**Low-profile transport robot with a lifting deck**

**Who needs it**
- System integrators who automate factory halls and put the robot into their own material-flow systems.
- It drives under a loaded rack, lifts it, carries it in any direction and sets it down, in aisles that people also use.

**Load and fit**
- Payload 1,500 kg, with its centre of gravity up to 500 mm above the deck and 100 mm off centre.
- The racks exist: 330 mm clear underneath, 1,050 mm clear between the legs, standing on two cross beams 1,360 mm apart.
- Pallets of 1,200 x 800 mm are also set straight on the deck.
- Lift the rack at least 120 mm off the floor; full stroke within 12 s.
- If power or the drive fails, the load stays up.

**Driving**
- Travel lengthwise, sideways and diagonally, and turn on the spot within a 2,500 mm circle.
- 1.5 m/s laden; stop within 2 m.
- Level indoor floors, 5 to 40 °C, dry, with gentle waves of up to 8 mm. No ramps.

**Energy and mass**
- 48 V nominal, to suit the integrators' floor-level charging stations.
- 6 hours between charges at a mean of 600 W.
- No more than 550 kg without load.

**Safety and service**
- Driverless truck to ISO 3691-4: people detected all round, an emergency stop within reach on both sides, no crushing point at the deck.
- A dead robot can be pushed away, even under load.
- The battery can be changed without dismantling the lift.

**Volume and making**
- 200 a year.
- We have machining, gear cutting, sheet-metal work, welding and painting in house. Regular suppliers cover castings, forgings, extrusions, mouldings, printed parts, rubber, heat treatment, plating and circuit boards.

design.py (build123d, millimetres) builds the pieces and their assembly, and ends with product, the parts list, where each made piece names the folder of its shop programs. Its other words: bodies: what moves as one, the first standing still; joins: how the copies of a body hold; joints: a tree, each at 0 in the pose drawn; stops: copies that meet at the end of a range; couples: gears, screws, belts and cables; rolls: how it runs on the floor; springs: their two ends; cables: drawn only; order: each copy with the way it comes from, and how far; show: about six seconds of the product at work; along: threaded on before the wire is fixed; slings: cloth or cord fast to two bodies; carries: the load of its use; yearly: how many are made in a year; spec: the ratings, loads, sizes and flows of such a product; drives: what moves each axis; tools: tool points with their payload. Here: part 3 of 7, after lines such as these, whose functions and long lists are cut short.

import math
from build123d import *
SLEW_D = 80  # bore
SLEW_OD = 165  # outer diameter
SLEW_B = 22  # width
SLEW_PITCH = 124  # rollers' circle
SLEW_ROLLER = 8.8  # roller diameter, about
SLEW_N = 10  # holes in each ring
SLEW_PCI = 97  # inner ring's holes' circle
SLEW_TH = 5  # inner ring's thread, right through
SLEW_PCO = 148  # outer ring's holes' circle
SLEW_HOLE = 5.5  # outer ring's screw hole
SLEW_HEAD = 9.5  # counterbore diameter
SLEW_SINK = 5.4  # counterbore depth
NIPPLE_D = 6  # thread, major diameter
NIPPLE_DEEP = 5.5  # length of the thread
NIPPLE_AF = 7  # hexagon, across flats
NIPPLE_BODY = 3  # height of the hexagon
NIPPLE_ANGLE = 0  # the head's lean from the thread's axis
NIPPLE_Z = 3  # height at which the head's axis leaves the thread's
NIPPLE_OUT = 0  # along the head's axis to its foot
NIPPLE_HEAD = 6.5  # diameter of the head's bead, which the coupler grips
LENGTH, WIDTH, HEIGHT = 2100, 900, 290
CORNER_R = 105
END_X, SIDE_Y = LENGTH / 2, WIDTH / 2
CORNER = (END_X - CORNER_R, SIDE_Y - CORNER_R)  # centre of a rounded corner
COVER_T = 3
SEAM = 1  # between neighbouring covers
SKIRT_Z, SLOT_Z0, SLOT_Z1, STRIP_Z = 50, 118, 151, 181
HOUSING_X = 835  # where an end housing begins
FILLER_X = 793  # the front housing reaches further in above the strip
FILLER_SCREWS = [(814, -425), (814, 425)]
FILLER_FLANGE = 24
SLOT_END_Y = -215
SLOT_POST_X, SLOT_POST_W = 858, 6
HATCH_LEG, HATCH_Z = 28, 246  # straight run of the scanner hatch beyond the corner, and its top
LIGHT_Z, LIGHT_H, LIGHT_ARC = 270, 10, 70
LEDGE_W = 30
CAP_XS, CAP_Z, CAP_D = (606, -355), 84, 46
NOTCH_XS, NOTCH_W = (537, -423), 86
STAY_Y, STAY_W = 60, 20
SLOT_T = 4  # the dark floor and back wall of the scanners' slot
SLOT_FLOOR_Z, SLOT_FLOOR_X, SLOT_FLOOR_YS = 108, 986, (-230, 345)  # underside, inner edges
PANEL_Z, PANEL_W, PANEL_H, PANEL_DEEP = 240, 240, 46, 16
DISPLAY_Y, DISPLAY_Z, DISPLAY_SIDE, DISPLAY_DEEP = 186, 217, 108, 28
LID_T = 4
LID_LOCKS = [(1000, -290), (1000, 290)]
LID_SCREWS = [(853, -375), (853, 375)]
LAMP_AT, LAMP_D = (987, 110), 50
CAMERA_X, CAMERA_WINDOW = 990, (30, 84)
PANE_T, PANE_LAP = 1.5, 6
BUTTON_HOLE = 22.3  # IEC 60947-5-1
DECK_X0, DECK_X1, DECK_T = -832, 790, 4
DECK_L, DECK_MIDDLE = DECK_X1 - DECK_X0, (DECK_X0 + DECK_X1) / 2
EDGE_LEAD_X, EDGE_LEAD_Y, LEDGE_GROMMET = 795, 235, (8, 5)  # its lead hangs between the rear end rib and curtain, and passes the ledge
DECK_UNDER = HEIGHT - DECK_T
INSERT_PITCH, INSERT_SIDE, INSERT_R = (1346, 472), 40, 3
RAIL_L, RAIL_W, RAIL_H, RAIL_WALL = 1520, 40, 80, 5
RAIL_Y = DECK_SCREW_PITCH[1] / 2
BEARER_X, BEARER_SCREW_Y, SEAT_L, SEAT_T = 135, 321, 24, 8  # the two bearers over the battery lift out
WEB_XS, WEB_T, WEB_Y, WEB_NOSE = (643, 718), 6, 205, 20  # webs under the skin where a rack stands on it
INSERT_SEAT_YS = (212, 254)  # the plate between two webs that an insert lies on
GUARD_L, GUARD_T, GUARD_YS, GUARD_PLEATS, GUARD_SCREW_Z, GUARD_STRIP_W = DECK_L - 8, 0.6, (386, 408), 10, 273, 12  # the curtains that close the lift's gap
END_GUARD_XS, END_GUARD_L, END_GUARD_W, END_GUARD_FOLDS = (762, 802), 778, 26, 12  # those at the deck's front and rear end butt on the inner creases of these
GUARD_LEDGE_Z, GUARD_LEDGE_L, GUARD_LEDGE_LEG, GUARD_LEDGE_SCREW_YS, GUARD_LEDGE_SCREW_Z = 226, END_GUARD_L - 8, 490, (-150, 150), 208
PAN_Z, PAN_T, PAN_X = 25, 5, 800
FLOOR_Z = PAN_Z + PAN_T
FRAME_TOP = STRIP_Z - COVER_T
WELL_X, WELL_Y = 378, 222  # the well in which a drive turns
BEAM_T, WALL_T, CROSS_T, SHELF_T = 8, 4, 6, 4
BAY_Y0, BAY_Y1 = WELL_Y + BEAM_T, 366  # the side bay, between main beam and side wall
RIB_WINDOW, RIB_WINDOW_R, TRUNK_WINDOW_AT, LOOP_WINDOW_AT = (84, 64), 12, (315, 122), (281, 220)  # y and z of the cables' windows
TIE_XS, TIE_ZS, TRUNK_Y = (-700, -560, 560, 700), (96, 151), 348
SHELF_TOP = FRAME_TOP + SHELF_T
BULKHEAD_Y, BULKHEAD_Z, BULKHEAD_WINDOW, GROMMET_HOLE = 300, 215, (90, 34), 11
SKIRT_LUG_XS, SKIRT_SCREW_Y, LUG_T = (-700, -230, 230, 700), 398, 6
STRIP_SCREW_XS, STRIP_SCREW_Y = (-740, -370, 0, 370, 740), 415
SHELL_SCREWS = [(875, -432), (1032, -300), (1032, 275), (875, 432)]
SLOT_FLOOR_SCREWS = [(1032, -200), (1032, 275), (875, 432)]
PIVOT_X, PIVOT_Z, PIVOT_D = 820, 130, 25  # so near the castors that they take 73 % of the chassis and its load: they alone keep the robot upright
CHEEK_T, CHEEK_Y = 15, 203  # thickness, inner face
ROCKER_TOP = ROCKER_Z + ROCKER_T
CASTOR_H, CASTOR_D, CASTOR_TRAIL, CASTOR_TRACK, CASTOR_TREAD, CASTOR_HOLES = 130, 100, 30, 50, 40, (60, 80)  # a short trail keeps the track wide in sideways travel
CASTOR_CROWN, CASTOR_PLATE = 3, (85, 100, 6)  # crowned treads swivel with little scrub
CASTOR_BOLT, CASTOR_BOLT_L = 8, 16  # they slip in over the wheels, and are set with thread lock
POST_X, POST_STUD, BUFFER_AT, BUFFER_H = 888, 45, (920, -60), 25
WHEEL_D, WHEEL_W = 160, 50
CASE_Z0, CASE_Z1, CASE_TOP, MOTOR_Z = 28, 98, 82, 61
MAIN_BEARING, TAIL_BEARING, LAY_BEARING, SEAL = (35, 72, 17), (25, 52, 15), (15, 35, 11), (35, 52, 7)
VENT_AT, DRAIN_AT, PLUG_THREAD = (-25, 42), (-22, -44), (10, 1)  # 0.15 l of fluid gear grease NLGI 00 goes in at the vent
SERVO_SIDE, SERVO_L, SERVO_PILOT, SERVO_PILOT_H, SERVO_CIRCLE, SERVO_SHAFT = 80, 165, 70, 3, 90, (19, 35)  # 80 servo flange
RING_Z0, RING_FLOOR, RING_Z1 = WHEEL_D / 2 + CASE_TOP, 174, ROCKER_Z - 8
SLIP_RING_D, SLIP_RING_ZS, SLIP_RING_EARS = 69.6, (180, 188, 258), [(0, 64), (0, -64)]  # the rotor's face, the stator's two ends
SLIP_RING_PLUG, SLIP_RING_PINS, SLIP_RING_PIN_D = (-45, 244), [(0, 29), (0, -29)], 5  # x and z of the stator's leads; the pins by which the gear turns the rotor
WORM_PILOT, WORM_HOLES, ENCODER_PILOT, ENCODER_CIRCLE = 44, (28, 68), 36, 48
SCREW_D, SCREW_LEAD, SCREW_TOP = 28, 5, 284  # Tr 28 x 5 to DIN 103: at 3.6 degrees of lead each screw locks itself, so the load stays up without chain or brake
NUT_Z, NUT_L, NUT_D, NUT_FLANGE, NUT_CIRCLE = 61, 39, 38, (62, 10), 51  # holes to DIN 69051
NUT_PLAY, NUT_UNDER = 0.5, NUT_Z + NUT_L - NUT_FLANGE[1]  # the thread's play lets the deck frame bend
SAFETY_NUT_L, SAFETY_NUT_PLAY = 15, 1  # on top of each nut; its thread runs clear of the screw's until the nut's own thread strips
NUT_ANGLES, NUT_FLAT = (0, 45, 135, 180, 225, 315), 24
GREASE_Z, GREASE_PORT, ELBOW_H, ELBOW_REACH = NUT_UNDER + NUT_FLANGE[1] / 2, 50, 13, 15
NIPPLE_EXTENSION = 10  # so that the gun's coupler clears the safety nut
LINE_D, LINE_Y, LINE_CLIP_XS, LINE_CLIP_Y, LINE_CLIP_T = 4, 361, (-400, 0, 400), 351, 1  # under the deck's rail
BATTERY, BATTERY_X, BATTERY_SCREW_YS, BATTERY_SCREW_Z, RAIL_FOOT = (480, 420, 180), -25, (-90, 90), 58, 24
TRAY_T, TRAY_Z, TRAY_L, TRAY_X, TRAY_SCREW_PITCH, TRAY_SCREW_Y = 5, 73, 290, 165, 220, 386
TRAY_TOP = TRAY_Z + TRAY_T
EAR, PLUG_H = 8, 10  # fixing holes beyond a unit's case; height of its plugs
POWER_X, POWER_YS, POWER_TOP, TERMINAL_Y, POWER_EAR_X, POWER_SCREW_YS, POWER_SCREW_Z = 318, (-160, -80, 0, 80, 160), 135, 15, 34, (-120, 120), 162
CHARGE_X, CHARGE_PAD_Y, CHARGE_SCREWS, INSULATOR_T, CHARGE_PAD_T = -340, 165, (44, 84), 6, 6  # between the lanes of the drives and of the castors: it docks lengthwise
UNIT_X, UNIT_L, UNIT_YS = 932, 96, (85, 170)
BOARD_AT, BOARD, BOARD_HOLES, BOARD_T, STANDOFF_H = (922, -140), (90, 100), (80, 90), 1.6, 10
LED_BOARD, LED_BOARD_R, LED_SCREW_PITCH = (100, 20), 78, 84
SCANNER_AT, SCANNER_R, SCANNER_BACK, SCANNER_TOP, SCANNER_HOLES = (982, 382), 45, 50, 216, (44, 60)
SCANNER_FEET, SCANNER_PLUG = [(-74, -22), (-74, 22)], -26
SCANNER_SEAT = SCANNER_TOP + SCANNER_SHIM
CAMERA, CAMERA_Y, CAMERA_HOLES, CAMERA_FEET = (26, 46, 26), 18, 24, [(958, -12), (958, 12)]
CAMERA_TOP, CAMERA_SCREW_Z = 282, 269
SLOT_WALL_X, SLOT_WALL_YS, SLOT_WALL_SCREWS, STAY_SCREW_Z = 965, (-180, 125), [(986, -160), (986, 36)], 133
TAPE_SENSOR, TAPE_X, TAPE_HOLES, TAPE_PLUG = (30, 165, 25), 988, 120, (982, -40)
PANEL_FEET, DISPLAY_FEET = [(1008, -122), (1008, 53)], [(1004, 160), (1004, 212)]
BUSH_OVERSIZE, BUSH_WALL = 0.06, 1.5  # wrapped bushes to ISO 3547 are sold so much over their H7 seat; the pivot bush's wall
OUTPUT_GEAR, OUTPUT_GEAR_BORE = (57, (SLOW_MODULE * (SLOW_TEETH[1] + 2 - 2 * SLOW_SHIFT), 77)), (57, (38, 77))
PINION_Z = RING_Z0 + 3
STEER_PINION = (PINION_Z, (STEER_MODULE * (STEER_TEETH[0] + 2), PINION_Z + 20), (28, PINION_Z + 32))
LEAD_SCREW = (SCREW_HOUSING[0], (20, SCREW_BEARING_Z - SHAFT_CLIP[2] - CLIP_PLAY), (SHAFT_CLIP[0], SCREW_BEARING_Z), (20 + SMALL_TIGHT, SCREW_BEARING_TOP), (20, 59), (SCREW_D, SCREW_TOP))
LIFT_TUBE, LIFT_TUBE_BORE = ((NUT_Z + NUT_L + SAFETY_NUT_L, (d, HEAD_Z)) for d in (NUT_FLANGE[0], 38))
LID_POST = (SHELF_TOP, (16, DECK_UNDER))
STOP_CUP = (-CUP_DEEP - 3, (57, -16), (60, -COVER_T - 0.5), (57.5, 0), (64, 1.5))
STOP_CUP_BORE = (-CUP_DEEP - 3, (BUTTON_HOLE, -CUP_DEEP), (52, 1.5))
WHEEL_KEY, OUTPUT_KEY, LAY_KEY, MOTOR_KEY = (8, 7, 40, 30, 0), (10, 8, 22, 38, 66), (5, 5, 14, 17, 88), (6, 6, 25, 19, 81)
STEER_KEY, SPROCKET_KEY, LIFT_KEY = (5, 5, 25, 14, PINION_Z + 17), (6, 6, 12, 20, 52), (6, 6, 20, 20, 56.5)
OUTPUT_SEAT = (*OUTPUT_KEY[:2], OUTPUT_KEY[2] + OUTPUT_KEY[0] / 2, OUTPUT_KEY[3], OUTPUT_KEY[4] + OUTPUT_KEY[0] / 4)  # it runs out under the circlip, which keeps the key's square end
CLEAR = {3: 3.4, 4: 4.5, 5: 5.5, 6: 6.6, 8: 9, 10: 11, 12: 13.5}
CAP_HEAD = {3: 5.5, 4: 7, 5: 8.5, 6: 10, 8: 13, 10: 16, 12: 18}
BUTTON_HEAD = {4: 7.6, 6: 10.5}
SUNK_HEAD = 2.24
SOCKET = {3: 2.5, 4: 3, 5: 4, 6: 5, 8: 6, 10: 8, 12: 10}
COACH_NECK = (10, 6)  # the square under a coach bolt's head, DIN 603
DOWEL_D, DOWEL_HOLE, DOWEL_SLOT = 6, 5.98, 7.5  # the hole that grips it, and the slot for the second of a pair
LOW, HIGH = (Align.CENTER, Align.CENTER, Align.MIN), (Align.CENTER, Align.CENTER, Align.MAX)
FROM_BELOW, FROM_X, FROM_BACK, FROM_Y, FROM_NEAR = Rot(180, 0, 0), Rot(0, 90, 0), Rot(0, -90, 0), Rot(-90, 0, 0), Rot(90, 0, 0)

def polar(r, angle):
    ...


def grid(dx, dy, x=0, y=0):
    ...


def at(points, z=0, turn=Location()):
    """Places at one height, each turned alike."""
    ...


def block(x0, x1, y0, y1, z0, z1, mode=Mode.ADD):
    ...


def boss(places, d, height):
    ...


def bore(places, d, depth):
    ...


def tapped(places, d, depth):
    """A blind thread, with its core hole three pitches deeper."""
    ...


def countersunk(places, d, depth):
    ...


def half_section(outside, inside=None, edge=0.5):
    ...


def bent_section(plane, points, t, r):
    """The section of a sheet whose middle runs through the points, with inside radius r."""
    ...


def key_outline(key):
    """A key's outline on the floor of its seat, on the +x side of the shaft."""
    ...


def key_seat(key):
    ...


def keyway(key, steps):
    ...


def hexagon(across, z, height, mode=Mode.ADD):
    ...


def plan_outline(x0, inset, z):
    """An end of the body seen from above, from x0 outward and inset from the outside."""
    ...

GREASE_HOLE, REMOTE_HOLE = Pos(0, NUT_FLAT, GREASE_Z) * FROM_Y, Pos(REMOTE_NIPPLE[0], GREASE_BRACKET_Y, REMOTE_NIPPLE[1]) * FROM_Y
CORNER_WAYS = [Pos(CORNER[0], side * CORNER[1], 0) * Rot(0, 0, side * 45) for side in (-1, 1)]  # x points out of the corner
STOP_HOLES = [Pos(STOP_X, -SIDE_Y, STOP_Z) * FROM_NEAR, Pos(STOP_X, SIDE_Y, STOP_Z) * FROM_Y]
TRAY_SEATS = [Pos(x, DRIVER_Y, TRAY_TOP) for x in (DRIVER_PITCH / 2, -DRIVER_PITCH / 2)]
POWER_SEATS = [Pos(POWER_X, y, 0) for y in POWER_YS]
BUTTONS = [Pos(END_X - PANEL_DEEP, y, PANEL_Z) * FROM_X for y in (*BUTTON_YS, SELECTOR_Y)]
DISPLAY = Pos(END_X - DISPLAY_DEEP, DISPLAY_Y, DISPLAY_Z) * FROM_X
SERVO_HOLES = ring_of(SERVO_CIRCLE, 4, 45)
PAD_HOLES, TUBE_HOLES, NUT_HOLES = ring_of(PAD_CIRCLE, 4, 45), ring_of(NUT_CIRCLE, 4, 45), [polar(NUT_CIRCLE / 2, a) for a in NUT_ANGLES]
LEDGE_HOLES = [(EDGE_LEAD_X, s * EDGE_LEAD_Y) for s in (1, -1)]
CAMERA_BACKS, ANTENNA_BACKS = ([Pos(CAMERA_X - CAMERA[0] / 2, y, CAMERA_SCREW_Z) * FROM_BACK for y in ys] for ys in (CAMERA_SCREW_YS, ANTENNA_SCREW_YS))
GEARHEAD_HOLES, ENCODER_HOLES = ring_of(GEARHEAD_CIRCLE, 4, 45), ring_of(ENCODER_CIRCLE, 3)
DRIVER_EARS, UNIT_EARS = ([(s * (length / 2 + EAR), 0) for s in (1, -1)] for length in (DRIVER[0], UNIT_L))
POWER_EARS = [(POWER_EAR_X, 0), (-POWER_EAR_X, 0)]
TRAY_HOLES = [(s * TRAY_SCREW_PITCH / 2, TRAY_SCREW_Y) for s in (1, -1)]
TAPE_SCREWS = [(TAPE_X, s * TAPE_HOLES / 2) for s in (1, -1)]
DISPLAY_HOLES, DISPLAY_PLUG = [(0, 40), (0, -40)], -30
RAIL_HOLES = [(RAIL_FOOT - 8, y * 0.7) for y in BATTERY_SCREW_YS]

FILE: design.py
def make_gap_guard():
    y, z0, z1, hem = RAIL_Y + (RAIL_W + GUARD_T) / 2, STRIP_Z + GUARD_T / 2, GUARD_SCREW_Z - GUARD_STRIP_W, GUARD_STRIP_W / 2
    foot_y, foot_z = STRIP_SCREW_Y - GUARD_STRIP_W, z0 + 7  # it rises clear of the drive trays
    creases = [(GUARD_YS[k % 2], foot_z + (z1 - foot_z) * (k + 1) / (2 * GUARD_PLEATS + 1)) for k in range(2 * GUARD_PLEATS)]
    with BuildPart() as guard:
        extrude(bent_section(Plane.YZ, [(STRIP_SCREW_Y + hem, z0), (foot_y, z0), (foot_y, foot_z), *creases, (y, z1 + 3), (y, GUARD_SCREW_Z + hem)], GUARD_T, 0.3), amount=GUARD_L / 2, both=True)
        bore([clamp * hole for clamp in GUARD_CLAMPS for hole in at([(x + s * DECK_MIDDLE, 0) for x in STRIP_SCREW_XS for s in (1, -1)])], CLEAR[5], GUARD_T)  # punched for either side
    return guard.part


def make_end_guard(x, top):
    z0, z1 = GUARD_LEDGE_Z + GUARD_T / 2, top - GUARD_T / 2
    layers = [(x + END_GUARD_W * ((k + side) % 2), z0 + (z1 - z0) * k / END_GUARD_FOLDS) for k in range(END_GUARD_FOLDS + 1) for side in (0, 1)]
    with BuildPart() as guard:
        extrude(bent_section(Plane.XZ, layers, GUARD_T, 0.3), amount=END_GUARD_L / 2, both=True)
        for side in (1, -1):  # for the hems of the side curtains
            block(x - 1, x + END_GUARD_W + 1, side * (RAIL_Y + RAIL_W / 2), side * SIDE_Y, GUARD_SCREW_Z - GUARD_STRIP_W - 2, HEIGHT, Mode.SUBTRACT)
    return guard.part


def make_guard_ledge():
    x, z = HOUSING_X - COVER_T / 2, GUARD_LEDGE_Z - COVER_T / 2
    with BuildPart() as ledge:
        extrude(bent_section(Plane.XZ, [(END_GUARD_XS[0], z), (x, z), (x, GUARD_LEDGE_SCREW_Z - 10)], COVER_T, COVER_T), amount=GUARD_LEDGE_L / 2, both=True)
        for side in (1, -1):  # for the trunk cables
            block(HOUSING_X - 3 * COVER_T, HOUSING_X, side * GUARD_LEDGE_LEG / 2, side * GUARD_LEDGE_L / 2, SHELF_TOP, GUARD_LEDGE_Z, Mode.SUBTRACT)
        bore([Pos(HOUSING_X, y, GUARD_LEDGE_SCREW_Z) * FROM_X for y in GUARD_LEDGE_SCREW_YS], CLEAR[4], COVER_T)
        bore(at(LEDGE_HOLES, GUARD_LEDGE_Z), LEDGE_GROMMET[0], COVER_T)
    return ledge.part


INSERT_FLANGE = (48, 3)


def square(side, r):
    with BuildSketch() as outline:
        RectangleRounded(side, side, r)
    return outline.sketch


def make_deck_insert():
    with BuildPart() as insert:
        extrude(square(INSERT_SIDE, INSERT_R), amount=DECK_T)
        extrude(square(INSERT_FLANGE[0], INSERT_R + 1), amount=-INSERT_FLANGE[1])
    return insert.part


def make_insert_seat():
    half = (WEB_XS[1] - WEB_XS[0] - WEB_T) / 2
    with BuildPart() as seat:
        block(-half, half, *INSERT_SEAT_YS, -SEAT_T, 0)
    return seat.part


# ================================================================ covers
def sector(r0, r1, arc, z):
    with BuildSketch(Plane.XY.offset(z)) as outline:
        Circle(r1)
        Circle(r0, mode=Mode.SUBTRACT)
        Polygon((0, 0), polar(2 * r1, -arc / 2), polar(2 * r1, arc / 2), align=None, mode=Mode.INTERSECT)
    return outline.sketch


def make_rear_shell(x0=HOUSING_X):
    x, y, slot = END_X - COVER_T / 2, SIDE_Y - COVER_T / 2, SLOT_Z1 - SLOT_Z0
    with BuildPart() as shell:  # it ends in a seam with the side skirts
        extrude(bent_section(Plane.XY.offset(SKIRT_Z), [(x0, -y), (x, -y), (x, y), (x0, y)], COVER_T, CORNER_R - COVER_T), amount=HEIGHT - SKIRT_Z, dir=(0, 0, 1))
        block(0, HOUSING_X, -SIDE_Y, SIDE_Y, SKIRT_Z, STRIP_Z + SEAM, Mode.SUBTRACT)
        block(SLOT_POST_X + SLOT_POST_W / 2, END_X + 1, SLOT_END_Y + slot / 2, SIDE_Y + 1, SLOT_Z0, SLOT_Z1, Mode.SUBTRACT)
        block(0, SLOT_POST_X - SLOT_POST_W / 2, 0, SIDE_Y, SLOT_Z0, SLOT_Z1, Mode.SUBTRACT)
        bore([Pos(END_X, SLOT_END_Y + slot / 2, SLOT_Z0 + slot / 2) * FROM_X], slot, COVER_T)
        block(CORNER[0] - HATCH_LEG, END_X + 1, CORNER[1] - HATCH_LEG, SIDE_Y + 1, SLOT_Z1, HATCH_Z, Mode.SUBTRACT)
        for way in CORNER_WAYS:
            extrude(way * sector(CORNER_R - 10, CORNER_R + 10, LIGHT_ARC, LIGHT_Z - LIGHT_H / 2), amount=LIGHT_H, mode=Mode.SUBTRACT)
        bore(STOP_HOLES, STOP_CUP[2][0] + 0.5, COVER_T)
    return shell.part


def make_front_shell():
    with BuildPart() as shell:
        add(make_rear_shell(FILLER_X))
        with BuildSketch(Plane.YZ.offset(END_X)):
            with Locations((0, PANEL_Z)):
                SlotOverall(PANEL_W, PANEL_H)
            with Locations((DISPLAY_Y, DISPLAY_Z)):
                RectangleRounded(DISPLAY_SIDE, DISPLAY_SIDE, 4)
        extrude(amount=-COVER_T, mode=Mode.SUBTRACT)
    return shell.part


def make_scanner_hatch():
    r, leg = CORNER_R - COVER_T / 2, SEAM - HATCH_LEG
    with BuildPart() as hatch:
        extrude(bent_section(Plane.XY.offset(SLOT_Z1), [(r, leg), (r, r), (leg, r)], COVER_T, CORNER_R - COVER_T), amount=HATCH_Z - SEAM - SLOT_Z1, dir=(0, 0, 1))
    return hatch.part


SHELL_LUG = (22, SIDE_Y - COVER_T - SHELL_SCREWS[-1][1])  # width, and from its hole to the shell


def make_shell_lug():
    with BuildPart() as lug:
        block(-8, SHELL_LUG[1], -SHELL_LUG[0] / 2, SHELL_LUG[0] / 2, 0, SHELF_T)
        fillet(lug.edges().filter_by(Axis.Z).group_by(Axis.X)[0], 6)
        bore([Pos(0, 0, SHELF_T)], CLEAR[5], SHELF_T)
    return lug.part


def make_shell_stay():
    x, z = SLOT_WALL_X + SLOT_T + COVER_T / 2, SLOT_Z0 - COVER_T / 2
    with BuildPart() as stay:
        extrude(bent_section(Plane.XZ, [(END_X - COVER_T, z), (x, z), (x, STAY_SCREW_Z + 10)], COVER_T, COVER_T), amount=STAY_W / 2, both=True)
        bore([Pos(x + COVER_T / 2, 0, STAY_SCREW_Z) * FROM_X], CLEAR[5], COVER_T)
    return stay.part


def make_slot_floor():
    with BuildPart() as floor:
        extrude(plan_outline(HOUSING_X + 5, COVER_T + SEAM, SLOT_FLOOR_Z), amount=SLOT_T)
        block(0, END_X, -SIDE_Y, SLOT_FLOOR_YS[0], SLOT_FLOOR_Z, SLOT_Z0, Mode.SUBTRACT)
        block(0, SLOT_FLOOR_X, -SIDE_Y, SLOT_FLOOR_YS[1], SLOT_FLOOR_Z, SLOT_Z0, Mode.SUBTRACT)  # for the castors
        fillet(floor.edges().filter_by(Axis.Z).sort_by_distance((SLOT_FLOOR_X, SLOT_FLOOR_YS[1], SLOT_FLOOR_Z))[0], 20)
        bore(at(SLOT_FLOOR_SCREWS, SLOT_FLOOR_Z + SLOT_T), 4, SLOT_T)
    return floor.part


def make_filler_strip():
    x, z = FILLER_X + LID_T / 2, HEIGHT - LID_T / 2
    with BuildPart() as filler:
        extrude(bent_section(Plane.XZ, [(x, HEIGHT - FILLER_FLANGE), (x, z), (HOUSING_X - SEAM / 2, z)], LID_T, LID_T), amount=SIDE_Y - COVER_T - SEAM, both=True)
        countersunk(at(FILLER_SCREWS, HEIGHT), 4, LID_T)
    return filler.part


def make_filler_lug():
    with BuildPart() as lug:
        block(-SHELL_LUG[0] / 2, SHELL_LUG[0] / 2, -8, SIDE_Y - COVER_T - FILLER_SCREWS[1][1], -SHELF_T, 0)
        fillet(lug.edges().filter_by(Axis.Z).group_by(Axis.Y)[0], 6)
        bore([Location()], 4, SHELF_T)
    return lug.part


def make_lid():
    with BuildPart() as lid:
        extrude(plan_outline(HOUSING_X + SEAM / 2, COVER_T + SEAM, DECK_UNDER), amount=LID_T)
        with BuildSketch(Plane.XY.offset(DECK_UNDER)):
            with Locations((CAMERA_X, 0)):
                RectangleRounded(*CAMERA_WINDOW, 5)
        extrude(amount=LID_T, mode=Mode.SUBTRACT)
        bore(at([LAMP_AT], HEIGHT), BUTTON_HOLE, LID_T)
        bore(at(LID_LOCKS, HEIGHT), CLEAR[8], LID_T)
        countersunk(at(LID_SCREWS, HEIGHT), 4, LID_T)
    return lid.part


def make_camera_window():
    with BuildPart() as pane:
        with BuildSketch():
            RectangleRounded(*(side + 2 * PANE_LAP for side in CAMERA_WINDOW), PANE_LAP)
        extrude(amount=PANE_T)
    return pane.part


def make_lid_post():
    with BuildPart() as post:
        revolve(half_section(LID_POST), Axis.Z)
        tapped([Pos(0, 0, DECK_UNDER), Pos(0, 0, SHELF_TOP) * FROM_BELOW], 8, 16)
        bore([Pos(LID_POST[-1][0] / 2, 0, HATCH_Z) * FROM_X], 4, LID_POST[-1][0])  # for the tommy bar
    return post.part


def make_side_skirt():
    y, z0, z1 = SIDE_Y - COVER_T / 2, SKIRT_Z + COVER_T / 2, SLOT_Z0 - COVER_T / 2
    with BuildPart() as skirt:
        extrude(bent_section(Plane.YZ, [(SKIRT_SCREW_Y - 14, z0), (y, z0), (y, z1), (SIDE_Y - LEDGE_W, z1)], COVER_T, COVER_T), amount=HOUSING_X - SEAM / 2, both=True)
        for x in NOTCH_XS:
            block(x - NOTCH_W / 2, x + NOTCH_W / 2, SIDE_Y - LEDGE_W, SIDE_Y, SLOT_Z0 - 2 * COVER_T - 0.5, SLOT_Z0, Mode.SUBTRACT)
        bore([Pos(x, SIDE_Y, CAP_Z) * FROM_Y for x in CAP_XS], 40.4, COVER_T)  # for plugs M40 x 1.5
        bore(at([(x, SKIRT_SCREW_Y) for x in SKIRT_LUG_XS], SKIRT_Z + COVER_T), 7.5, COVER_T)
    return skirt.part


def make_side_strip():
    y, z = SIDE_Y - COVER_T / 2, STRIP_Z - COVER_T / 2
    with BuildPart() as strip:
        extrude(bent_section(Plane.YZ, [(STRIP_SCREW_Y - 12, z), (y, z), (y, SLOT_Z1)], COVER_T, COVER_T), amount=HOUSING_X - SEAM / 2, both=True)
        bore(at([(x, STRIP_SCREW_Y) for x in STRIP_SCREW_XS], STRIP_Z), CLEAR[5], COVER_T)
    return strip.part


def make_stop_cup():
    with BuildPart() as cup:
        revolve(half_section(STOP_CUP, STOP_CUP_BORE), Axis.Z)
    return cup.part


LENS_WALL, LENS_DRAFT, LENS_POST_D, LENS_SCREW_HOLE = 2.5, 0.6, 6, 2.45
LENS_HALF = polar(CORNER_R - COVER_T, LIGHT_ARC / 2)[1] - 0.3


def lens_prism(w, h, taper, r0, r1, arc=120):
    """A rectangle drawn out along x with draft, between two radii of the corner."""
    with BuildPart() as prism:
        with BuildSketch(Plane.YZ.offset(LED_BOARD_R - 3)):
            Rectangle(w, h)
        extrude(amount=CORNER_R + 4 - LED_BOARD_R, taper=taper)
        extrude(sector(r0, r1, arc, 0), amount=h, both=True, mode=Mode.INTERSECT)
    return prism.part


def make_light_lens():
    inner, posts = CORNER_R - COVER_T, [(s * LED_SCREW_PITCH / 2, 0) for s in (1, -1)]
    with BuildPart() as lens:
        add(lens_prism(2 * CORNER_R, LED_BOARD[1], -LENS_DRAFT, inner - LENS_WALL, inner, LIGHT_ARC + 10))  # bonding flange
        add(lens_prism(2 * LENS_HALF, LIGHT_H - 0.3, LENS_DRAFT, inner - 1, CORNER_R))
        add(lens_prism(2 * (LENS_HALF - LENS_WALL), LIGHT_H - 2 * LENS_WALL, LENS_DRAFT, LED_BOARD_R, CORNER_R - LENS_WALL), mode=Mode.SUBTRACT)
        for d, length, taper, mode in ((LENS_POST_D, 18, -LENS_DRAFT, Mode.ADD), (LENS_SCREW_HOLE, 14.5, LENS_DRAFT, Mode.SUBTRACT)):
            with BuildSketch(Plane.YZ.offset(LED_BOARD_R)):
                with Locations(*posts):
                    Circle(d / 2)
            extrude(amount=length, taper=taper, mode=mode)
        Cylinder(CORNER_R, 2 * LED_BOARD[1], mode=Mode.INTERSECT)
    return lens.part


BEZEL_WALL = 3


def make_button_bezel():
    x0, x1 = END_X - PANEL_DEEP - BEZEL_WALL, END_X - COVER_T - 0.3
    with BuildPart() as bezel:
        with BuildSketch(Plane.YZ.offset(x0)):
            with Locations((0, PANEL_Z)):
                SlotOverall(PANEL_W + 2 * BEZEL_WALL, PANEL_H + 2 * BEZEL_WALL)
        extrude(amount=x1 - x0)
        for x, y in PANEL_FEET:
            block(x - 7, x0 + 4, y - 7, y + 7, SHELF_TOP, SHELF_TOP + 4)
            block(x0, x0 + 8, y - 7, y + 7, SHELF_TOP, PANEL_Z)
            for side in (1, -1):  # ribs beside the screw, for a hard push on the buttons
                block(x - 7, x0 + 8, y + side * 5, y + side * 9, SHELF_TOP, SHELF_TOP + 30)
        with BuildSketch(Plane.YZ.offset(END_X)):
            with Locations((0, PANEL_Z)):
                SlotOverall(PANEL_W, PANEL_H)
        extrude(amount=-PANEL_DEEP, mode=Mode.SUBTRACT)
        bore(BUTTONS, BUTTON_HOLE, BEZEL_WALL)
        bore(at(PANEL_FEET, SHELF_TOP + 4), CLEAR[4], 4)
    return bezel.part


def make_display_bezel():
    x0, x1 = END_X - DISPLAY_DEEP - BEZEL_WALL, END_X - COVER_T - 0.3
    with BuildPart() as bezel:
        with BuildSketch(Plane.YZ.offset(x0)):
            with Locations((DISPLAY_Y, DISPLAY_Z)):
                RectangleRounded(DISPLAY_SIDE + 2 * BEZEL_WALL, DISPLAY_SIDE + 2 * BEZEL_WALL, 4 + BEZEL_WALL)
        extrude(amount=x1 - x0)
        with BuildSketch(Plane.YZ.offset(END_X)):
            with Locations((DISPLAY_Y, DISPLAY_Z)):
                RectangleRounded(DISPLAY_SIDE, DISPLAY_SIDE, 4)
        extrude(amount=-DISPLAY_DEEP, mode=Mode.SUBTRACT)
        (x, y0), (_, y1) = DISPLAY_FEET
        block(x - 7, x0, y0 - 8, y1 + 8, SHELF_TOP, SHELF_TOP + 4)
        bore(at(DISPLAY_FEET, SHELF_TOP + 4), CLEAR[4], 4)
        bore([DISPLAY * hole for hole in at(DISPLAY_HOLES)], CLEAR[4], BEZEL_WALL)
        bore([DISPLAY * Pos(DISPLAY_PLUG, 0, 0)], 18, BEZEL_WALL)  # for its plug
    return bezel.part


# ================================================================ carriers of the electrics
def make_slot_wall():
    x, z0, z1, (y0, y1) = SLOT_WALL_X + SLOT_T / 2, SKIRT_Z + SLOT_T / 2, FRAME_TOP - SLOT_T / 2, SLOT_WALL_YS
    with BuildPart() as wall:
        extrude(bent_section(Plane.XZ.offset(-y0), [(996, z1), (x, z1), (x, z0), (TAPE_X + 15, z0)], SLOT_T, SLOT_T), amount=y1 - y0, dir=(0, 1, 0))
        for a, b in ((y0, -TAPE_SENSOR[1] / 2), (TAPE_SENSOR[1] / 2, y1)):
            block(SLOT_WALL_X, END_X, a, b, SKIRT_Z, SKIRT_Z + 30, Mode.SUBTRACT)
        bore(at(SLOT_WALL_SCREWS, FRAME_TOP), 4, SLOT_T)
        bore(at(TAPE_SCREWS, SKIRT_Z + SLOT_T), CLEAR[4], SLOT_T)
        bore(at([(UNIT_X + UNIT_EARS[0][0], UNIT_YS[0])], FRAME_TOP), 7, SLOT_T)  # for a screw's tip
        for z in (SKIRT_Z + SLOT_T, FRAME_TOP):  # for the sensor's cable
            bore(at([TAPE_PLUG], z), GROMMET_HOLE, SLOT_T)
        bore([Pos(SLOT_WALL_X + SLOT_T, STAY_Y, STAY_SCREW_Z) * FROM_X], 4, SLOT_T)
    return wall.part


def make_scanner_bracket():
    x, z0, z1 = -SCANNER_BACK - 8, SHELF_TOP + COVER_T / 2, SCANNER_SEAT + COVER_T / 2
    with BuildPart() as bracket:
        extrude(bent_section(Plane.XZ, [(SCANNER_FEET[0][0] - 9, z0), (x, z0), (x, z1), (18, z1)], COVER_T, 4), amount=39, both=True)
        bore(at(grid(*SCANNER_HOLES, -14), SCANNER_SEAT + COVER_T), CLEAR[5], COVER_T)
        bore(at(SCANNER_FEET, SHELF_TOP + COVER_T), CLEAR[5], COVER_T)
        bore([Pos(SCANNER_PLUG, 0, SCANNER_SEAT + COVER_T)], 20, COVER_T)  # for its plug
    return bracket.part


def make_camera_bracket():
    x, z = CAMERA_X - CAMERA[0] / 2 - COVER_T / 2, SHELF_TOP + COVER_T / 2
    with BuildPart() as bracket:
        extrude(bent_section(Plane.XZ, [(CAMERA_FEET[0][0] - 8, z), (x, z), (x, CAMERA_TOP - 2)], COVER_T, 4), amount=CAMERA_WINDOW[1] / 2, both=True)
        bore(at(CAMERA_FEET, SHELF_TOP + COVER_T), CLEAR[4], COVER_T)
        bore([back * FROM_BELOW for back in CAMERA_BACKS + ANTENNA_BACKS], CLEAR[4], COVER_T)
    return bracket.part


def make_drive_tray():
    y, z0, z1 = BAY_Y1 - TRAY_T / 2 - 1, TRAY_Z + TRAY_T / 2, FRAME_TOP + TRAY_T / 2
    with BuildPart() as tray:
        extrude(bent_section(Plane.YZ, [(BAY_Y0 + 10, z0), (y, z0), (y, z1), (TRAY_SCREW_Y + 10, z1)], TRAY_T, 8), amount=TRAY_L / 2, both=True)
        bore([seat * ear for seat in TRAY_SEATS for ear in at(DRIVER_EARS)], 4, TRAY_T)
        bore(at(TRAY_HOLES, FRAME_TOP + TRAY_T), CLEAR[5], TRAY_T)
    return tray.part

def make_power_tray():
    x, z = WELL_X - CROSS_T - TRAY_T / 2, TRAY_Z + TRAY_T / 2
    with BuildPart() as tray:
        extrude(bent_section(Plane.XZ, [(POWER_X - 46, z), (x, z), (x, POWER_SCREW_Z + 12)], TRAY_T, 8), amount=WELL_Y - 16, both=True)
        bore([seat * ear for seat in POWER_SEATS for ear in at(POWER_EARS, TRAY_TOP)], 4, TRAY_T)
        bore([Pos(x + TRAY_T / 2, y, POWER_SCREW_Z) * FROM_X for y in POWER_SCREW_YS], CLEAR[5], TRAY_T)
    return tray.part


def make_battery_rail():
    x, z = COVER_T / 2, FLOOR_Z + COVER_T / 2
    with BuildPart() as rail:
        extrude(bent_section(Plane.XZ, [(RAIL_FOOT, z), (x, z), (x, BATTERY_SCREW_Z + 12)], COVER_T, COVER_T), amount=BATTERY_SCREW_YS[1] + 14, both=True)
        bore(at(RAIL_HOLES, FLOOR_Z + COVER_T), CLEAR[6], COVER_T)
        bore([Pos(COVER_T, y, BATTERY_SCREW_Z) * FROM_X for y in BATTERY_SCREW_YS], CLEAR[6], COVER_T)
    return rail.part


BUS_BAR = (POWER_YS[1] - POWER_YS[0] - 2 * TERMINAL_Y, 20, 3)  # between its holes, wide, thick


def make_bus_bar():
    span, w, t = BUS_BAR
    with BuildPart() as bar:
        with BuildSketch():
            SlotCenterToCenter(span, w, rotation=90)
        extrude(amount=t)
        bore(at([(0, span / 2), (0, -span / 2)], t), CLEAR[6], t)
    return bar.part


CHARGE_PAD, CHARGE_WASHER, CHARGE_NUT_H = (50, 60), 4, 6.8


def make_charge_insulator():
    with BuildPart() as plate:
        with BuildSketch(Plane.XY.offset(PAN_Z)):
            RectangleRounded(CHARGE_SCREWS[0] + 22, CHARGE_SCREWS[1] + 22, 8)
        extrude(amount=-INSULATOR_T)
        bore([Pos(0, 0, PAN_Z)], CLEAR[8], INSULATOR_T)
        countersunk(at(grid(*CHARGE_SCREWS), PAN_Z - INSULATOR_T, FROM_BELOW), 5, INSULATOR_T)
    return plate.part


def make_charge_pad():
    with BuildPart() as pad:
        with BuildSketch():
            RectangleRounded(*CHARGE_PAD, 8)
        extrude(amount=CHARGE_PAD_T)
        countersunk([FROM_BELOW], 8, CHARGE_PAD_T)
    return pad.part


def make_node_board():
    with BuildPart() as board:
        with BuildSketch():
            Rectangle(*BOARD)
        extrude(amount=BOARD_T)
        bore(at(grid(*BOARD_HOLES), BOARD_T), 3.2, BOARD_T)
    return board.part


def make_light_board():
    with BuildPart() as board:
        with BuildSketch():
            Rectangle(*LED_BOARD)
        extrude(amount=BOARD_T)
        bore(at([(s * LED_SCREW_PITCH / 2, 0) for s in (1, -1)], BOARD_T), 3.2, BOARD_T)
    return board.part


# ================================================================ standard parts
def make_cap_screw(d, length):
    with BuildPart() as screw:
        revolve(half_section((-length, (d, 0), (CAP_HEAD[d], d)), edge=0.1 * d / 2), Axis.Z)
        hexagon(SOCKET[d], d, -0.55 * d, Mode.SUBTRACT)
    return screw.part


def make_button_screw(d, length):
    r, h = BUTTON_HEAD[d] / 2, 0.55 * d
    with BuildPart() as screw:
        with BuildSketch(Plane.XZ):
            Polygon((0, -length), (d / 2 - 0.5, -length), (d / 2, 0.5 - length), (d / 2, 0), (r, 0), (r, 0.15 * h), (0.85 * r, 0.55 * h), (0.45 * r, h), (0, h), align=None)
        revolve(axis=Axis.Z)
        hexagon(0.6 * d, h, -0.6 * h, Mode.SUBTRACT)
    return screw.part


def make_sunk_screw(d, length):
    r = SUNK_HEAD * d / 2
    with BuildPart() as screw:
        with BuildSketch(Plane.XZ):
            Polygon((0, -length), (0.4 * d, -length), (d / 2, 0.1 * d - length), (d / 2, d / 2 - r), (r, 0), (0, 0), align=None)
        revolve(axis=Axis.Z)
        hexagon(0.6 * d, 0, -0.4 * d, Mode.SUBTRACT)
    return screw.part


def make_set_screw(d, length):
    with BuildPart() as screw:
        revolve(half_section((-length, (d, 0))), Axis.Z)
        hexagon(d / 2, 0, -0.45 * d, Mode.SUBTRACT)
    return screw.part


def make_hex_bolt(d, length, across, height):
    with BuildPart() as bolt:
        revolve(half_section((-length, (d, 0))), Axis.Z)
        hexagon(across, 0, height)
    return bolt.part


def make_tapping_screw():
    with BuildPart() as screw:
        with BuildSketch(Plane.XZ):
            Polygon((0, -9.5), (0.3, -9.5), (1.45, -7.2), (1.45, 0), (2.75, 0), (2.75, 1.4), (1.8, 2.4), (0, 2.4), align=None)
        revolve(axis=Axis.Z)
    return screw.part


def make_nut(d, across, height):
    with BuildPart() as nut:
        hexagon(across, 0, height)
        bore([Pos(0, 0, height)], d, height)
    return nut.part


def make_lock_nut(d, across, height, whole):
    with BuildPart() as nut:
        hexagon(across, 0, height)
        boss([Location()], across - 1, whole)  # the collar with the nylon ring
        bore([Pos(0, 0, whole)], d, whole)
    return nut.part


def make_coach_bolt(length):
    d, deep = COACH_NECK
    with BuildPart() as bolt:
        with BuildSketch(Plane.XZ):
            Polygon((0, -length), (d / 2 - 0.8, -length), (d / 2, 0.8 - length), (d / 2, 0), (12, 0), (12, 0.8), (8.5, 3.2), (4, 5), (0, 5), align=None)
        revolve(axis=Axis.Z)
        Box(d, d, deep, align=HIGH)
    return bolt.part


def make_ring(inner, outer, height, edge=0.3):
    """A washer, shim, bush or round nut."""
    with BuildPart() as ring:
        revolve(half_section((0, (outer, height)), (0, (inner, height)), edge), Axis.Z)
    return ring.part


def make_dowel(length):
    with BuildPart() as dowel:
        revolve(half_section((0, (DOWEL_D, length)), edge=0.6), Axis.Z)
    return dowel.part


def make_key(key):
    with BuildPart() as part:
        extrude(key_outline(key), amount=key[1])
    return part.part


def make_output_key():
    with BuildPart() as key:
        extrude(key_outline(OUTPUT_SEAT), amount=OUTPUT_KEY[1])
        split(bisect_by=Plane.XY.offset(OUTPUT_GEAR[1][1]), keep=Keep.BOTTOM)
    return key.part


def make_circlip(groove, edge, t):
    """For a shaft, or for a bore if its free edge is smaller than the groove."""
    inner, outer = sorted((groove, edge))
    with BuildPart() as clip:
        with BuildSketch():
            Circle(outer / 2)
            Circle(inner / 2, mode=Mode.SUBTRACT)
            with Locations((0, -outer / 2)):
                Rectangle(4 if groove < edge else 12, outer, mode=Mode.SUBTRACT)
        extrude(amount=t)
    return clip.part


def bearing_split(size):
    return size[0] + 0.32 * (size[1] - size[0])


def make_inner_ring(size):
    return make_ring(size[0], bearing_split(size), size[2])


def make_outer_ring(size):
    return make_ring(bearing_split(size) + 0.4, size[1], size[2])


def make_shaft_seal():
    inner, outer, width = SEAL
    with BuildPart() as seal:
        revolve(half_section((0, (outer, width)), (0, (inner, 2.5), (outer - 5, width)), 0.4), Axis.Z)
    return seal.part


def make_pivot_bush():
    with BuildPart() as bush:
        revolve(half_section((-CHEEK_T, (PIVOT_D + 2 * BUSH_WALL + BUSH_OVERSIZE, 0), (35, BUSH_WALL)), (-CHEEK_T, (PIVOT_D + 0.04, BUSH_WALL)), 0.4), Axis.Z)
    return bush.part


def make_rubber_buffer():
    with BuildPart() as buffer:
        revolve(half_section((-10, (8, 0), (30, BUFFER_H))), Axis.Z)
    return buffer.part


def make_screw_plug(vent=False):
    d = PLUG_THREAD[0]
    with BuildPart() as plug:
        revolve(half_section((-8, (d, 0), (14, 3 + 5 * vent))), Axis.Z)
        hexagon(5, 3 + 5 * vent, -5, Mode.SUBTRACT)
    return plug.part


def make_bulkhead_grommet():
    length, w = BULKHEAD_WINDOW
    with BuildPart() as grommet:
        for x, t, rim in ((-1.5, 1.5, 3), (0, SHELF_T, 0), (SHELF_T, 1.5, 3)):
            with BuildSketch(Plane.YZ.offset(x)):
                SlotOverall(length + rim, w + rim)
                SlotOverall(length - 6, w - 6, mode=Mode.SUBTRACT)
            extrude(amount=t)
    return grommet.part


def make_rib_grommet():
    length, w = RIB_WINDOW
    with BuildPart() as grommet:
        for x, t, rim in ((-CROSS_T / 2 - 1.5, 1.5, 3), (-CROSS_T / 2, CROSS_T, 0), (CROSS_T / 2, 1.5, 3)):
            with BuildSketch(Plane.YZ.offset(x)):
                RectangleRounded(length + rim, w + rim, RIB_WINDOW_R + rim / 2)
                RectangleRounded(length - 6, w - 6, RIB_WINDOW_R - 3, mode=Mode.SUBTRACT)
            extrude(amount=t)
    return grommet.part


def make_cable_tie():
    y0, y1, (z0, z1), t = TRUNK_Y - 4, BAY_Y1 + WALL_T, TIE_ZS, 1.2
    with BuildPart() as tie:
        with BuildSketch(Plane.YZ):
            with Locations(((y0 + y1) / 2, (z0 + z1) / 2)):
                RectangleRounded(y1 - y0 + 2 * t, z1 - z0 + t, 2 + t)
                RectangleRounded(y1 - y0, z1 - z0 - t, 2, mode=Mode.SUBTRACT)
        extrude(amount=2.4, both=True)
    return tie.part


def make_grommet(hole, inner, z0, z1):
    with BuildPart() as grommet:
        revolve(half_section((z0 - 1.5, (hole + 3, z0), (hole, z1), (hole + 3, z1 + 1.5)), (z0 - 1.5, (inner, z1 + 1.5))), Axis.Z)
    return grommet.part


def make_standoff():
    with BuildPart() as standoff:
        hexagon(5.5, 0, STANDOFF_H)
        boss([FROM_BELOW], 3, 6)
        bore([Pos(0, 0, STANDOFF_H)], 3, 7)
    return standoff.part


# ================================================================ bought units of the running gear
def make_slew_outer_ring():
    p, h, c = SLEW_PITCH / 2, SLEW_ROLLER * 0.707, SLEW_B / 2
    with BuildPart() as ring:
        with BuildSketch(Plane.XZ):
            with BuildLine():  # the V is the rollers' track
                Polyline((p + 0.25, 0), (SLEW_OD / 2, 0), (SLEW_OD / 2, SLEW_B), (p + 0.25, SLEW_B), (p + 0.25, c + h), (p + 0.25 + h, c), (p + 0.25, c - h), close=True)
            make_face()
        revolve(axis=Axis.Z)
        chamfer(ring.edges().filter_by(GeomType.CIRCLE).group_by(SortBy.RADIUS)[-1], SLEW_B * 0.05)
        with Locations((0, 0, SLEW_B)):
            with PolarLocations(SLEW_PCO / 2, SLEW_N):
                CounterBoreHole(SLEW_HOLE / 2, SLEW_HEAD / 2, SLEW_SINK)
    return ring.part


def make_slew_inner_ring():
    p, h, c = SLEW_PITCH / 2, SLEW_ROLLER * 0.707, SLEW_B / 2
    with BuildPart() as ring:
        with BuildSketch(Plane.XZ):
            with BuildLine():
                Polyline((SLEW_D / 2, 0), (p - 0.25, 0), (p - 0.25, c - h), (p, c - h), (p + h, c), (p, c + h), (p - 0.25, c + h), (p - 0.25, SLEW_B), (SLEW_D / 2, SLEW_B), close=True)
            make_face()
        revolve(axis=Axis.Z)
        chamfer(ring.edges().filter_by(GeomType.CIRCLE).group_by(SortBy.RADIUS)[0], SLEW_B * 0.05)
        with PolarLocations(SLEW_PCI / 2, SLEW_N):
            Cylinder(SLEW_TH / 2, 2 * SLEW_B, mode=Mode.SUBTRACT)  # tapped through
    return ring.part


TREAD = 12
WHEEL_HUB = (-WHEEL_W / 2, (WHEEL_D - 2 * TREAD, WHEEL_W / 2))


def make_wheel_hub():
    with BuildPart() as hub:
        revolve(half_section(WHEEL_HUB, (-WHEEL_W / 2, (WHEEL_KEY[3], WHEEL_W / 2))), Axis.Z)
        for side in (1, -1):
            with BuildSketch(Plane.XY.offset(side * 6)):
                Circle(WHEEL_HUB[1][0] / 2 - 8)
                Circle(28, mode=Mode.SUBTRACT)
            extrude(amount=side * WHEEL_W, mode=Mode.SUBTRACT)
        keyway(WHEEL_KEY, WHEEL_HUB)
    return hub.part


def make_wheel_tyre():
    with BuildPart() as tyre:
        Cylinder(WHEEL_D / 2, WHEEL_W)
        fillet(tyre.edges().filter_by(GeomType.CIRCLE), 4)
        Cylinder(WHEEL_HUB[1][0] / 2, WHEEL_W, mode=Mode.SUBTRACT)
    return tyre.part


def servo_case(side, length, z):
    """A servo motor's square case with its corners relieved, from z downward."""
    with BuildSketch(Plane.XY.offset(z)) as outline:
        Rectangle(side, side)
        chamfer(outline.vertices(), side * 0.31)
    extrude(outline.sketch, amount=-length)


MOTOR_PLUG_W = 28


def make_wheel_motor():
    with BuildPart() as motor:
        with BuildSketch(Plane.XY.offset(MOTOR_Z)):
            RectangleRounded(SERVO_SIDE, SERVO_SIDE, 6)
        extrude(amount=-8)
        servo_case(SERVO_SIDE, SERVO_L, MOTOR_Z)
        boss([Pos(0, 0, MOTOR_Z)], SERVO_PILOT, SERVO_PILOT_H)
        bore(at(SERVO_HOLES, MOTOR_Z), CLEAR[6], 8)
        bore([Pos(0, 0, MOTOR_Z + SERVO_PILOT_H)], SERVO_SHAFT[0] + 0.2, 140)
        bore([Pos(0, 0, MOTOR_Z - 20)], 46, 80)  # the stator's bore
        block(-MOTOR_PLUG_W / 2, MOTOR_PLUG_W / 2, SERVO_SIDE / 2, SERVO_SIDE / 2 + 20, -98, -56)  # plug box
    return motor.part


def make_wheel_motor_rotor():
    with BuildPart() as rotor:
        revolve(half_section((MOTOR_Z - 135, (SERVO_SHAFT[0], MOTOR_Z - 99.5), (45, MOTOR_Z - 20.5), (SERVO_SHAFT[0], MOTOR_Z + SERVO_SHAFT[1]))), Axis.Z)
        key_seat(MOTOR_KEY)
    return rotor.part


WORM_BOX, WORM_OFFSET, STEER_MOTOR, STEER_PLUG_Y = (92, 84, 64), 28, (60, 135), -150


def make_steering_motor():
    length, w, h = WORM_BOX
    with BuildPart() as motor:
        block(34 - length, 34, -w / 2, w / 2, ROCKER_TOP, ROCKER_TOP + h)
        fillet(motor.edges().filter_by(Axis.Z), 8)
        with BuildSketch(Plane.XZ.offset(w / 2)):
            with Locations((-WORM_OFFSET, ROCKER_TOP + h / 2 + 1)):
                RectangleRounded(STEER_MOTOR[0], STEER_MOTOR[0], 10)
        extrude(amount=STEER_MOTOR[1])
        boss([Pos(-WORM_OFFSET - STEER_MOTOR[0] / 2, STEER_PLUG_Y, ROCKER_TOP + h / 2) * FROM_BACK], 14, PLUG_H)
        boss([Pos(0, 0, ROCKER_TOP) * FROM_BELOW], WORM_PILOT, 6)
        bore([Pos(0, 0, ROCKER_TOP - 6) * FROM_BELOW], STEER_KEY[3] + 0.2, 60)
        bore([Pos(0, 0, ROCKER_TOP + 40)], 41, 16)  # the worm wheel's room
        tapped(at(grid(*WORM_HOLES), ROCKER_TOP, FROM_BELOW), 6, 12)
    return motor.part


def make_steering_shaft():
    with BuildPart() as shaft:
        revolve(half_section((STEER_PINION[0] + 1, (STEER_KEY[3], ROCKER_TOP + 24.2), (40, ROCKER_TOP + 39.8), (STEER_KEY[3], ROCKER_TOP + 52))), Axis.Z)
        key_seat(STEER_KEY)
    return shaft.part


ENCODER_H, ENCODER_PLUG = 36, (39, ROCKER_TOP + 24)


def make_encoder():
    with BuildPart() as encoder:
        revolve(half_section((ROCKER_TOP - 8, (ENCODER_PILOT, ROCKER_TOP), (58, ROCKER_TOP + ENCODER_H))), Axis.Z)
        boss([Pos(0, *ENCODER_PLUG) * FROM_NEAR], 11, 12)
        bore([Pos(0, 0, ROCKER_TOP - 8) * FROM_BELOW], 10.2, 30)
        bore([Pos(0, 0, ROCKER_TOP + 18)], 31, 2.4)  # the code disc's room
        tapped(at(ENCODER_HOLES, ROCKER_TOP, FROM_BELOW), 3, 6)
    return encoder.part


def make_encoder_shaft():
    with BuildPart() as shaft:
        revolve(half_section((PINION_Z + 10, (10, ROCKER_TOP + 15.8), (30, ROCKER_TOP + 17.8), (10, ROCKER_TOP + 21)), edge=0.3), Axis.Z)
        block(-5, 5, 4.5, 5, PINION_Z, STEER_PINION[-1][1], Mode.SUBTRACT)  # flat for the set screw
    return shaft.part


SLIP_RING_CORE = (SLIP_RING_ZS[0], (66, SLIP_RING_ZS[1] - 0.2), (30, SLIP_RING_ZS[1] + 8.2), (44, SLIP_RING_ZS[2] - 8.2))


def make_slip_ring():
    (_, z0, z1), (x, z) = SLIP_RING_ZS, SLIP_RING_PLUG
    with BuildPart() as stator:
        revolve(half_section((z0, (SLIP_RING_D, z1)), edge=1), Axis.Z)
        block(-8, 8, SLIP_RING_EARS[1][1] - 7, SLIP_RING_EARS[0][1] + 7, ROCKER_TOP, ROCKER_TOP + 3)
        block(x, 0, -16, 16, z - 10, z + 10)  # plug box
        bore(at(SLIP_RING_EARS, ROCKER_TOP + 3), CLEAR[4], 3)
        bore([Pos(0, 0, z0 + 8)], SLIP_RING_CORE[2][0] + 0.2, 8)
        bore([Pos(0, 0, z1 - 8)], SLIP_RING_CORE[3][0] + 0.2, z1 - z0 - 16)  # the rings' room
    return stator.part


def make_slip_ring_rotor():
    with BuildPart() as rotor:
        revolve(half_section(SLIP_RING_CORE), Axis.Z)
        boss(at(SLIP_RING_PINS, SLIP_RING_ZS[0], FROM_BELOW), SLIP_RING_PIN_D, SLIP_RING_ZS[0] - RING_Z0 - 2)
    return rotor.part


SWITCH_L = 32


def make_limit_switch():
    with BuildPart() as switch:
        revolve(half_section((0, (12, SWITCH_L - 4), (8, SWITCH_L))), Axis.Z)
    return switch.part


def make_castor_plate():
    with BuildPart() as plate:
        with BuildSketch(Plane.XY.offset(CASTOR_H)):
            RectangleRounded(*CASTOR_PLATE[:2], 10)
        extrude(amount=-CASTOR_PLATE[2])
        bore(at(grid(*CASTOR_HOLES), CASTOR_H), CLEAR[CASTOR_BOLT], CASTOR_PLATE[2])
        boss([Pos(0, 0, CASTOR_H - CASTOR_PLATE[2]) * FROM_BELOW], 76, 9)  # upper race
        boss([Pos(0, 0, CASTOR_H - CASTOR_PLATE[2]) * FROM_BELOW], 20, 19.2)  # king pin
        boss([Pos(0, 0, CASTOR_H - 25.2) * FROM_BELOW], 30, 2.5)
    return plate.part


def make_castor_fork():
    axle = Pos(-CASTOR_TRAIL, 0, CASTOR_D / 2) * FROM_NEAR
    with BuildPart() as fork:
        with BuildSketch(Plane.XZ):  # one leg between the wheels
            Polygon((-CASTOR_TRAIL - 18, 36), (-CASTOR_TRAIL + 12, 36), (34, 98), (34, CASTOR_H - 24), (-38, CASTOR_H - 24), (-CASTOR_TRAIL - 18, 60), align=None)
        extrude(amount=(CASTOR_TRACK - CASTOR_TREAD) / 2 - 0.5, both=True)
        boss([Pos(0, 0, CASTOR_H - 25)], 80, 9.9)  # lower race
        bore([Pos(0, 0, CASTOR_H)], 20.2, 26)
        bore([Pos(0, 0, CASTOR_H - 25)], 31, 3)
        boss([axle, axle * FROM_BELOW], 20, CASTOR_TRACK / 2 + CASTOR_TREAD / 2 - 1)
        for side in (1, -1):
            boss([axle * Pos(0, 0, side * (CASTOR_TRACK + CASTOR_TREAD - 6) / 2 - 2)], 30, 4)
    return fork.part


def make_castor_wheel():
    rim, half = CASTOR_D / 2 - CASTOR_CROWN, CASTOR_TREAD / 2
    with BuildPart() as wheel:
        with BuildSketch(Plane.XZ):
            with BuildLine():
                Polyline((rim, half), (0, half), (0, -half), (rim, -half))
                ThreePointArc((rim, -half), (CASTOR_D / 2, 0), (rim, half))
            make_face()
        revolve(axis=Axis.Z)
        Cylinder(10.05, CASTOR_TREAD, mode=Mode.SUBTRACT)
        bore([Pos(0, 0, CASTOR_TREAD / 2)], 70, 5.2)
    return wheel.part


def make_lead_screw():
    with BuildPart() as screw:
        revolve(half_section(LEAD_SCREW), Axis.Z)
        key_seat(SPROCKET_KEY)
    return screw.part


def make_lead_nut():
    top = NUT_Z + NUT_L
    with BuildPart() as nut:
        revolve(half_section((NUT_Z, (NUT_D, NUT_UNDER), (NUT_FLANGE[0], top)), (NUT_Z, (SCREW_D + NUT_PLAY, top))), Axis.Z)
        block(-40, 40, -NUT_FLAT, NUT_FLAT, NUT_Z, top, Mode.INTERSECT)
        bore(at(NUT_HOLES, top), CLEAR[6], NUT_FLANGE[1])
        tapped([GREASE_HOLE], 6, NIPPLE_DEEP + 2)
    return nut.part


def make_safety_nut():
    z0, z1 = NUT_Z + NUT_L, LIFT_TUBE[0]
    with BuildPart() as nut:
        revolve(half_section((z0, (NUT_FLANGE[0], z1)), (z0, (SCREW_D + SAFETY_NUT_PLAY, z1))), Axis.Z)
        bore(at(NUT_HOLES, z1), CLEAR[6], SAFETY_NUT_L)
    return nut.part


def make_grease_nipple():
    lean = math.radians(NIPPLE_ANGLE)
    along = (math.sin(lean), 0, math.cos(lean))
    with BuildPart() as nipple:
        Cylinder(NIPPLE_D / 2, NIPPLE_DEEP, align=(Align.CENTER, Align.CENTER, Align.MAX))
        chamfer(nipple.edges().group_by(Axis.Z)[0], 0.6)
        with BuildSketch():
            RegularPolygon(NIPPLE_AF / 2, 6, major_radius=False, rotation=30)  # a flat faces +x
        extrude(amount=NIPPLE_BODY)
        with BuildSketch(Plane(origin=(0, 0, NIPPLE_Z), x_dir=(along[2], 0, -along[0]), z_dir=(0, -1, 0))):  # half the head
            f = NIPPLE_OUT
            Polygon((0, 0), (3, 0), (3, f), (2.45, f + 1.4), (2.45, f + 2.8), (NIPPLE_HEAD / 2, f + 3.8), (NIPPLE_HEAD / 2, f + 4.9), (1.6, f + 7.5), (0, f + 7.5), align=None)
        revolve(axis=Axis((0, 0, NIPPLE_Z), along))
        with Locations(Plane(origin=(0, 0, NIPPLE_Z), x_dir=(along[2], 0, -along[0]), z_dir=along).offset(NIPPLE_OUT + 7.5)):
            Cylinder(1, 1, mode=Mode.SUBTRACT)
            with Locations((0, 0, -0.9)):
                Sphere(0.9)  # the ball that closes it
        with Locations((0, 0, -NIPPLE_DEEP)):
            Cylinder(1.25, NIPPLE_DEEP + NIPPLE_Z, align=(Align.CENTER, Align.CENTER, Align.MIN), mode=Mode.SUBTRACT)
    return nipple.part


def make_nipple_extension():
    with BuildPart() as extension:
        revolve(half_section((-NIPPLE_DEEP, (NIPPLE_D, 0))), Axis.Z)
        hexagon(9, 0, NIPPLE_EXTENSION)
        bore([Pos(0, 0, NIPPLE_EXTENSION)], NIPPLE_D, NIPPLE_DEEP + 2)
        bore([Pos(0, 0, NIPPLE_EXTENSION)], 2.5, NIPPLE_EXTENSION + NIPPLE_DEEP)
    return extension.part


def make_grease_elbow():
    outlet = Pos(0, 0, ELBOW_H) * FROM_NEAR
    with BuildPart() as elbow:
        revolve(half_section((-NIPPLE_DEEP, (6, 0), (9, ELBOW_H - 5))), Axis.Z)
        block(-5, 5, -5, 5, ELBOW_H - 5, ELBOW_H + 5)
        boss([outlet], 9, ELBOW_REACH)
        bore([Pos(0, 0, ELBOW_H)], 2.5, ELBOW_H + NIPPLE_DEEP)
        bore([outlet * Pos(0, 0, ELBOW_REACH)], LINE_D, ELBOW_REACH + 2)
    return elbow.part
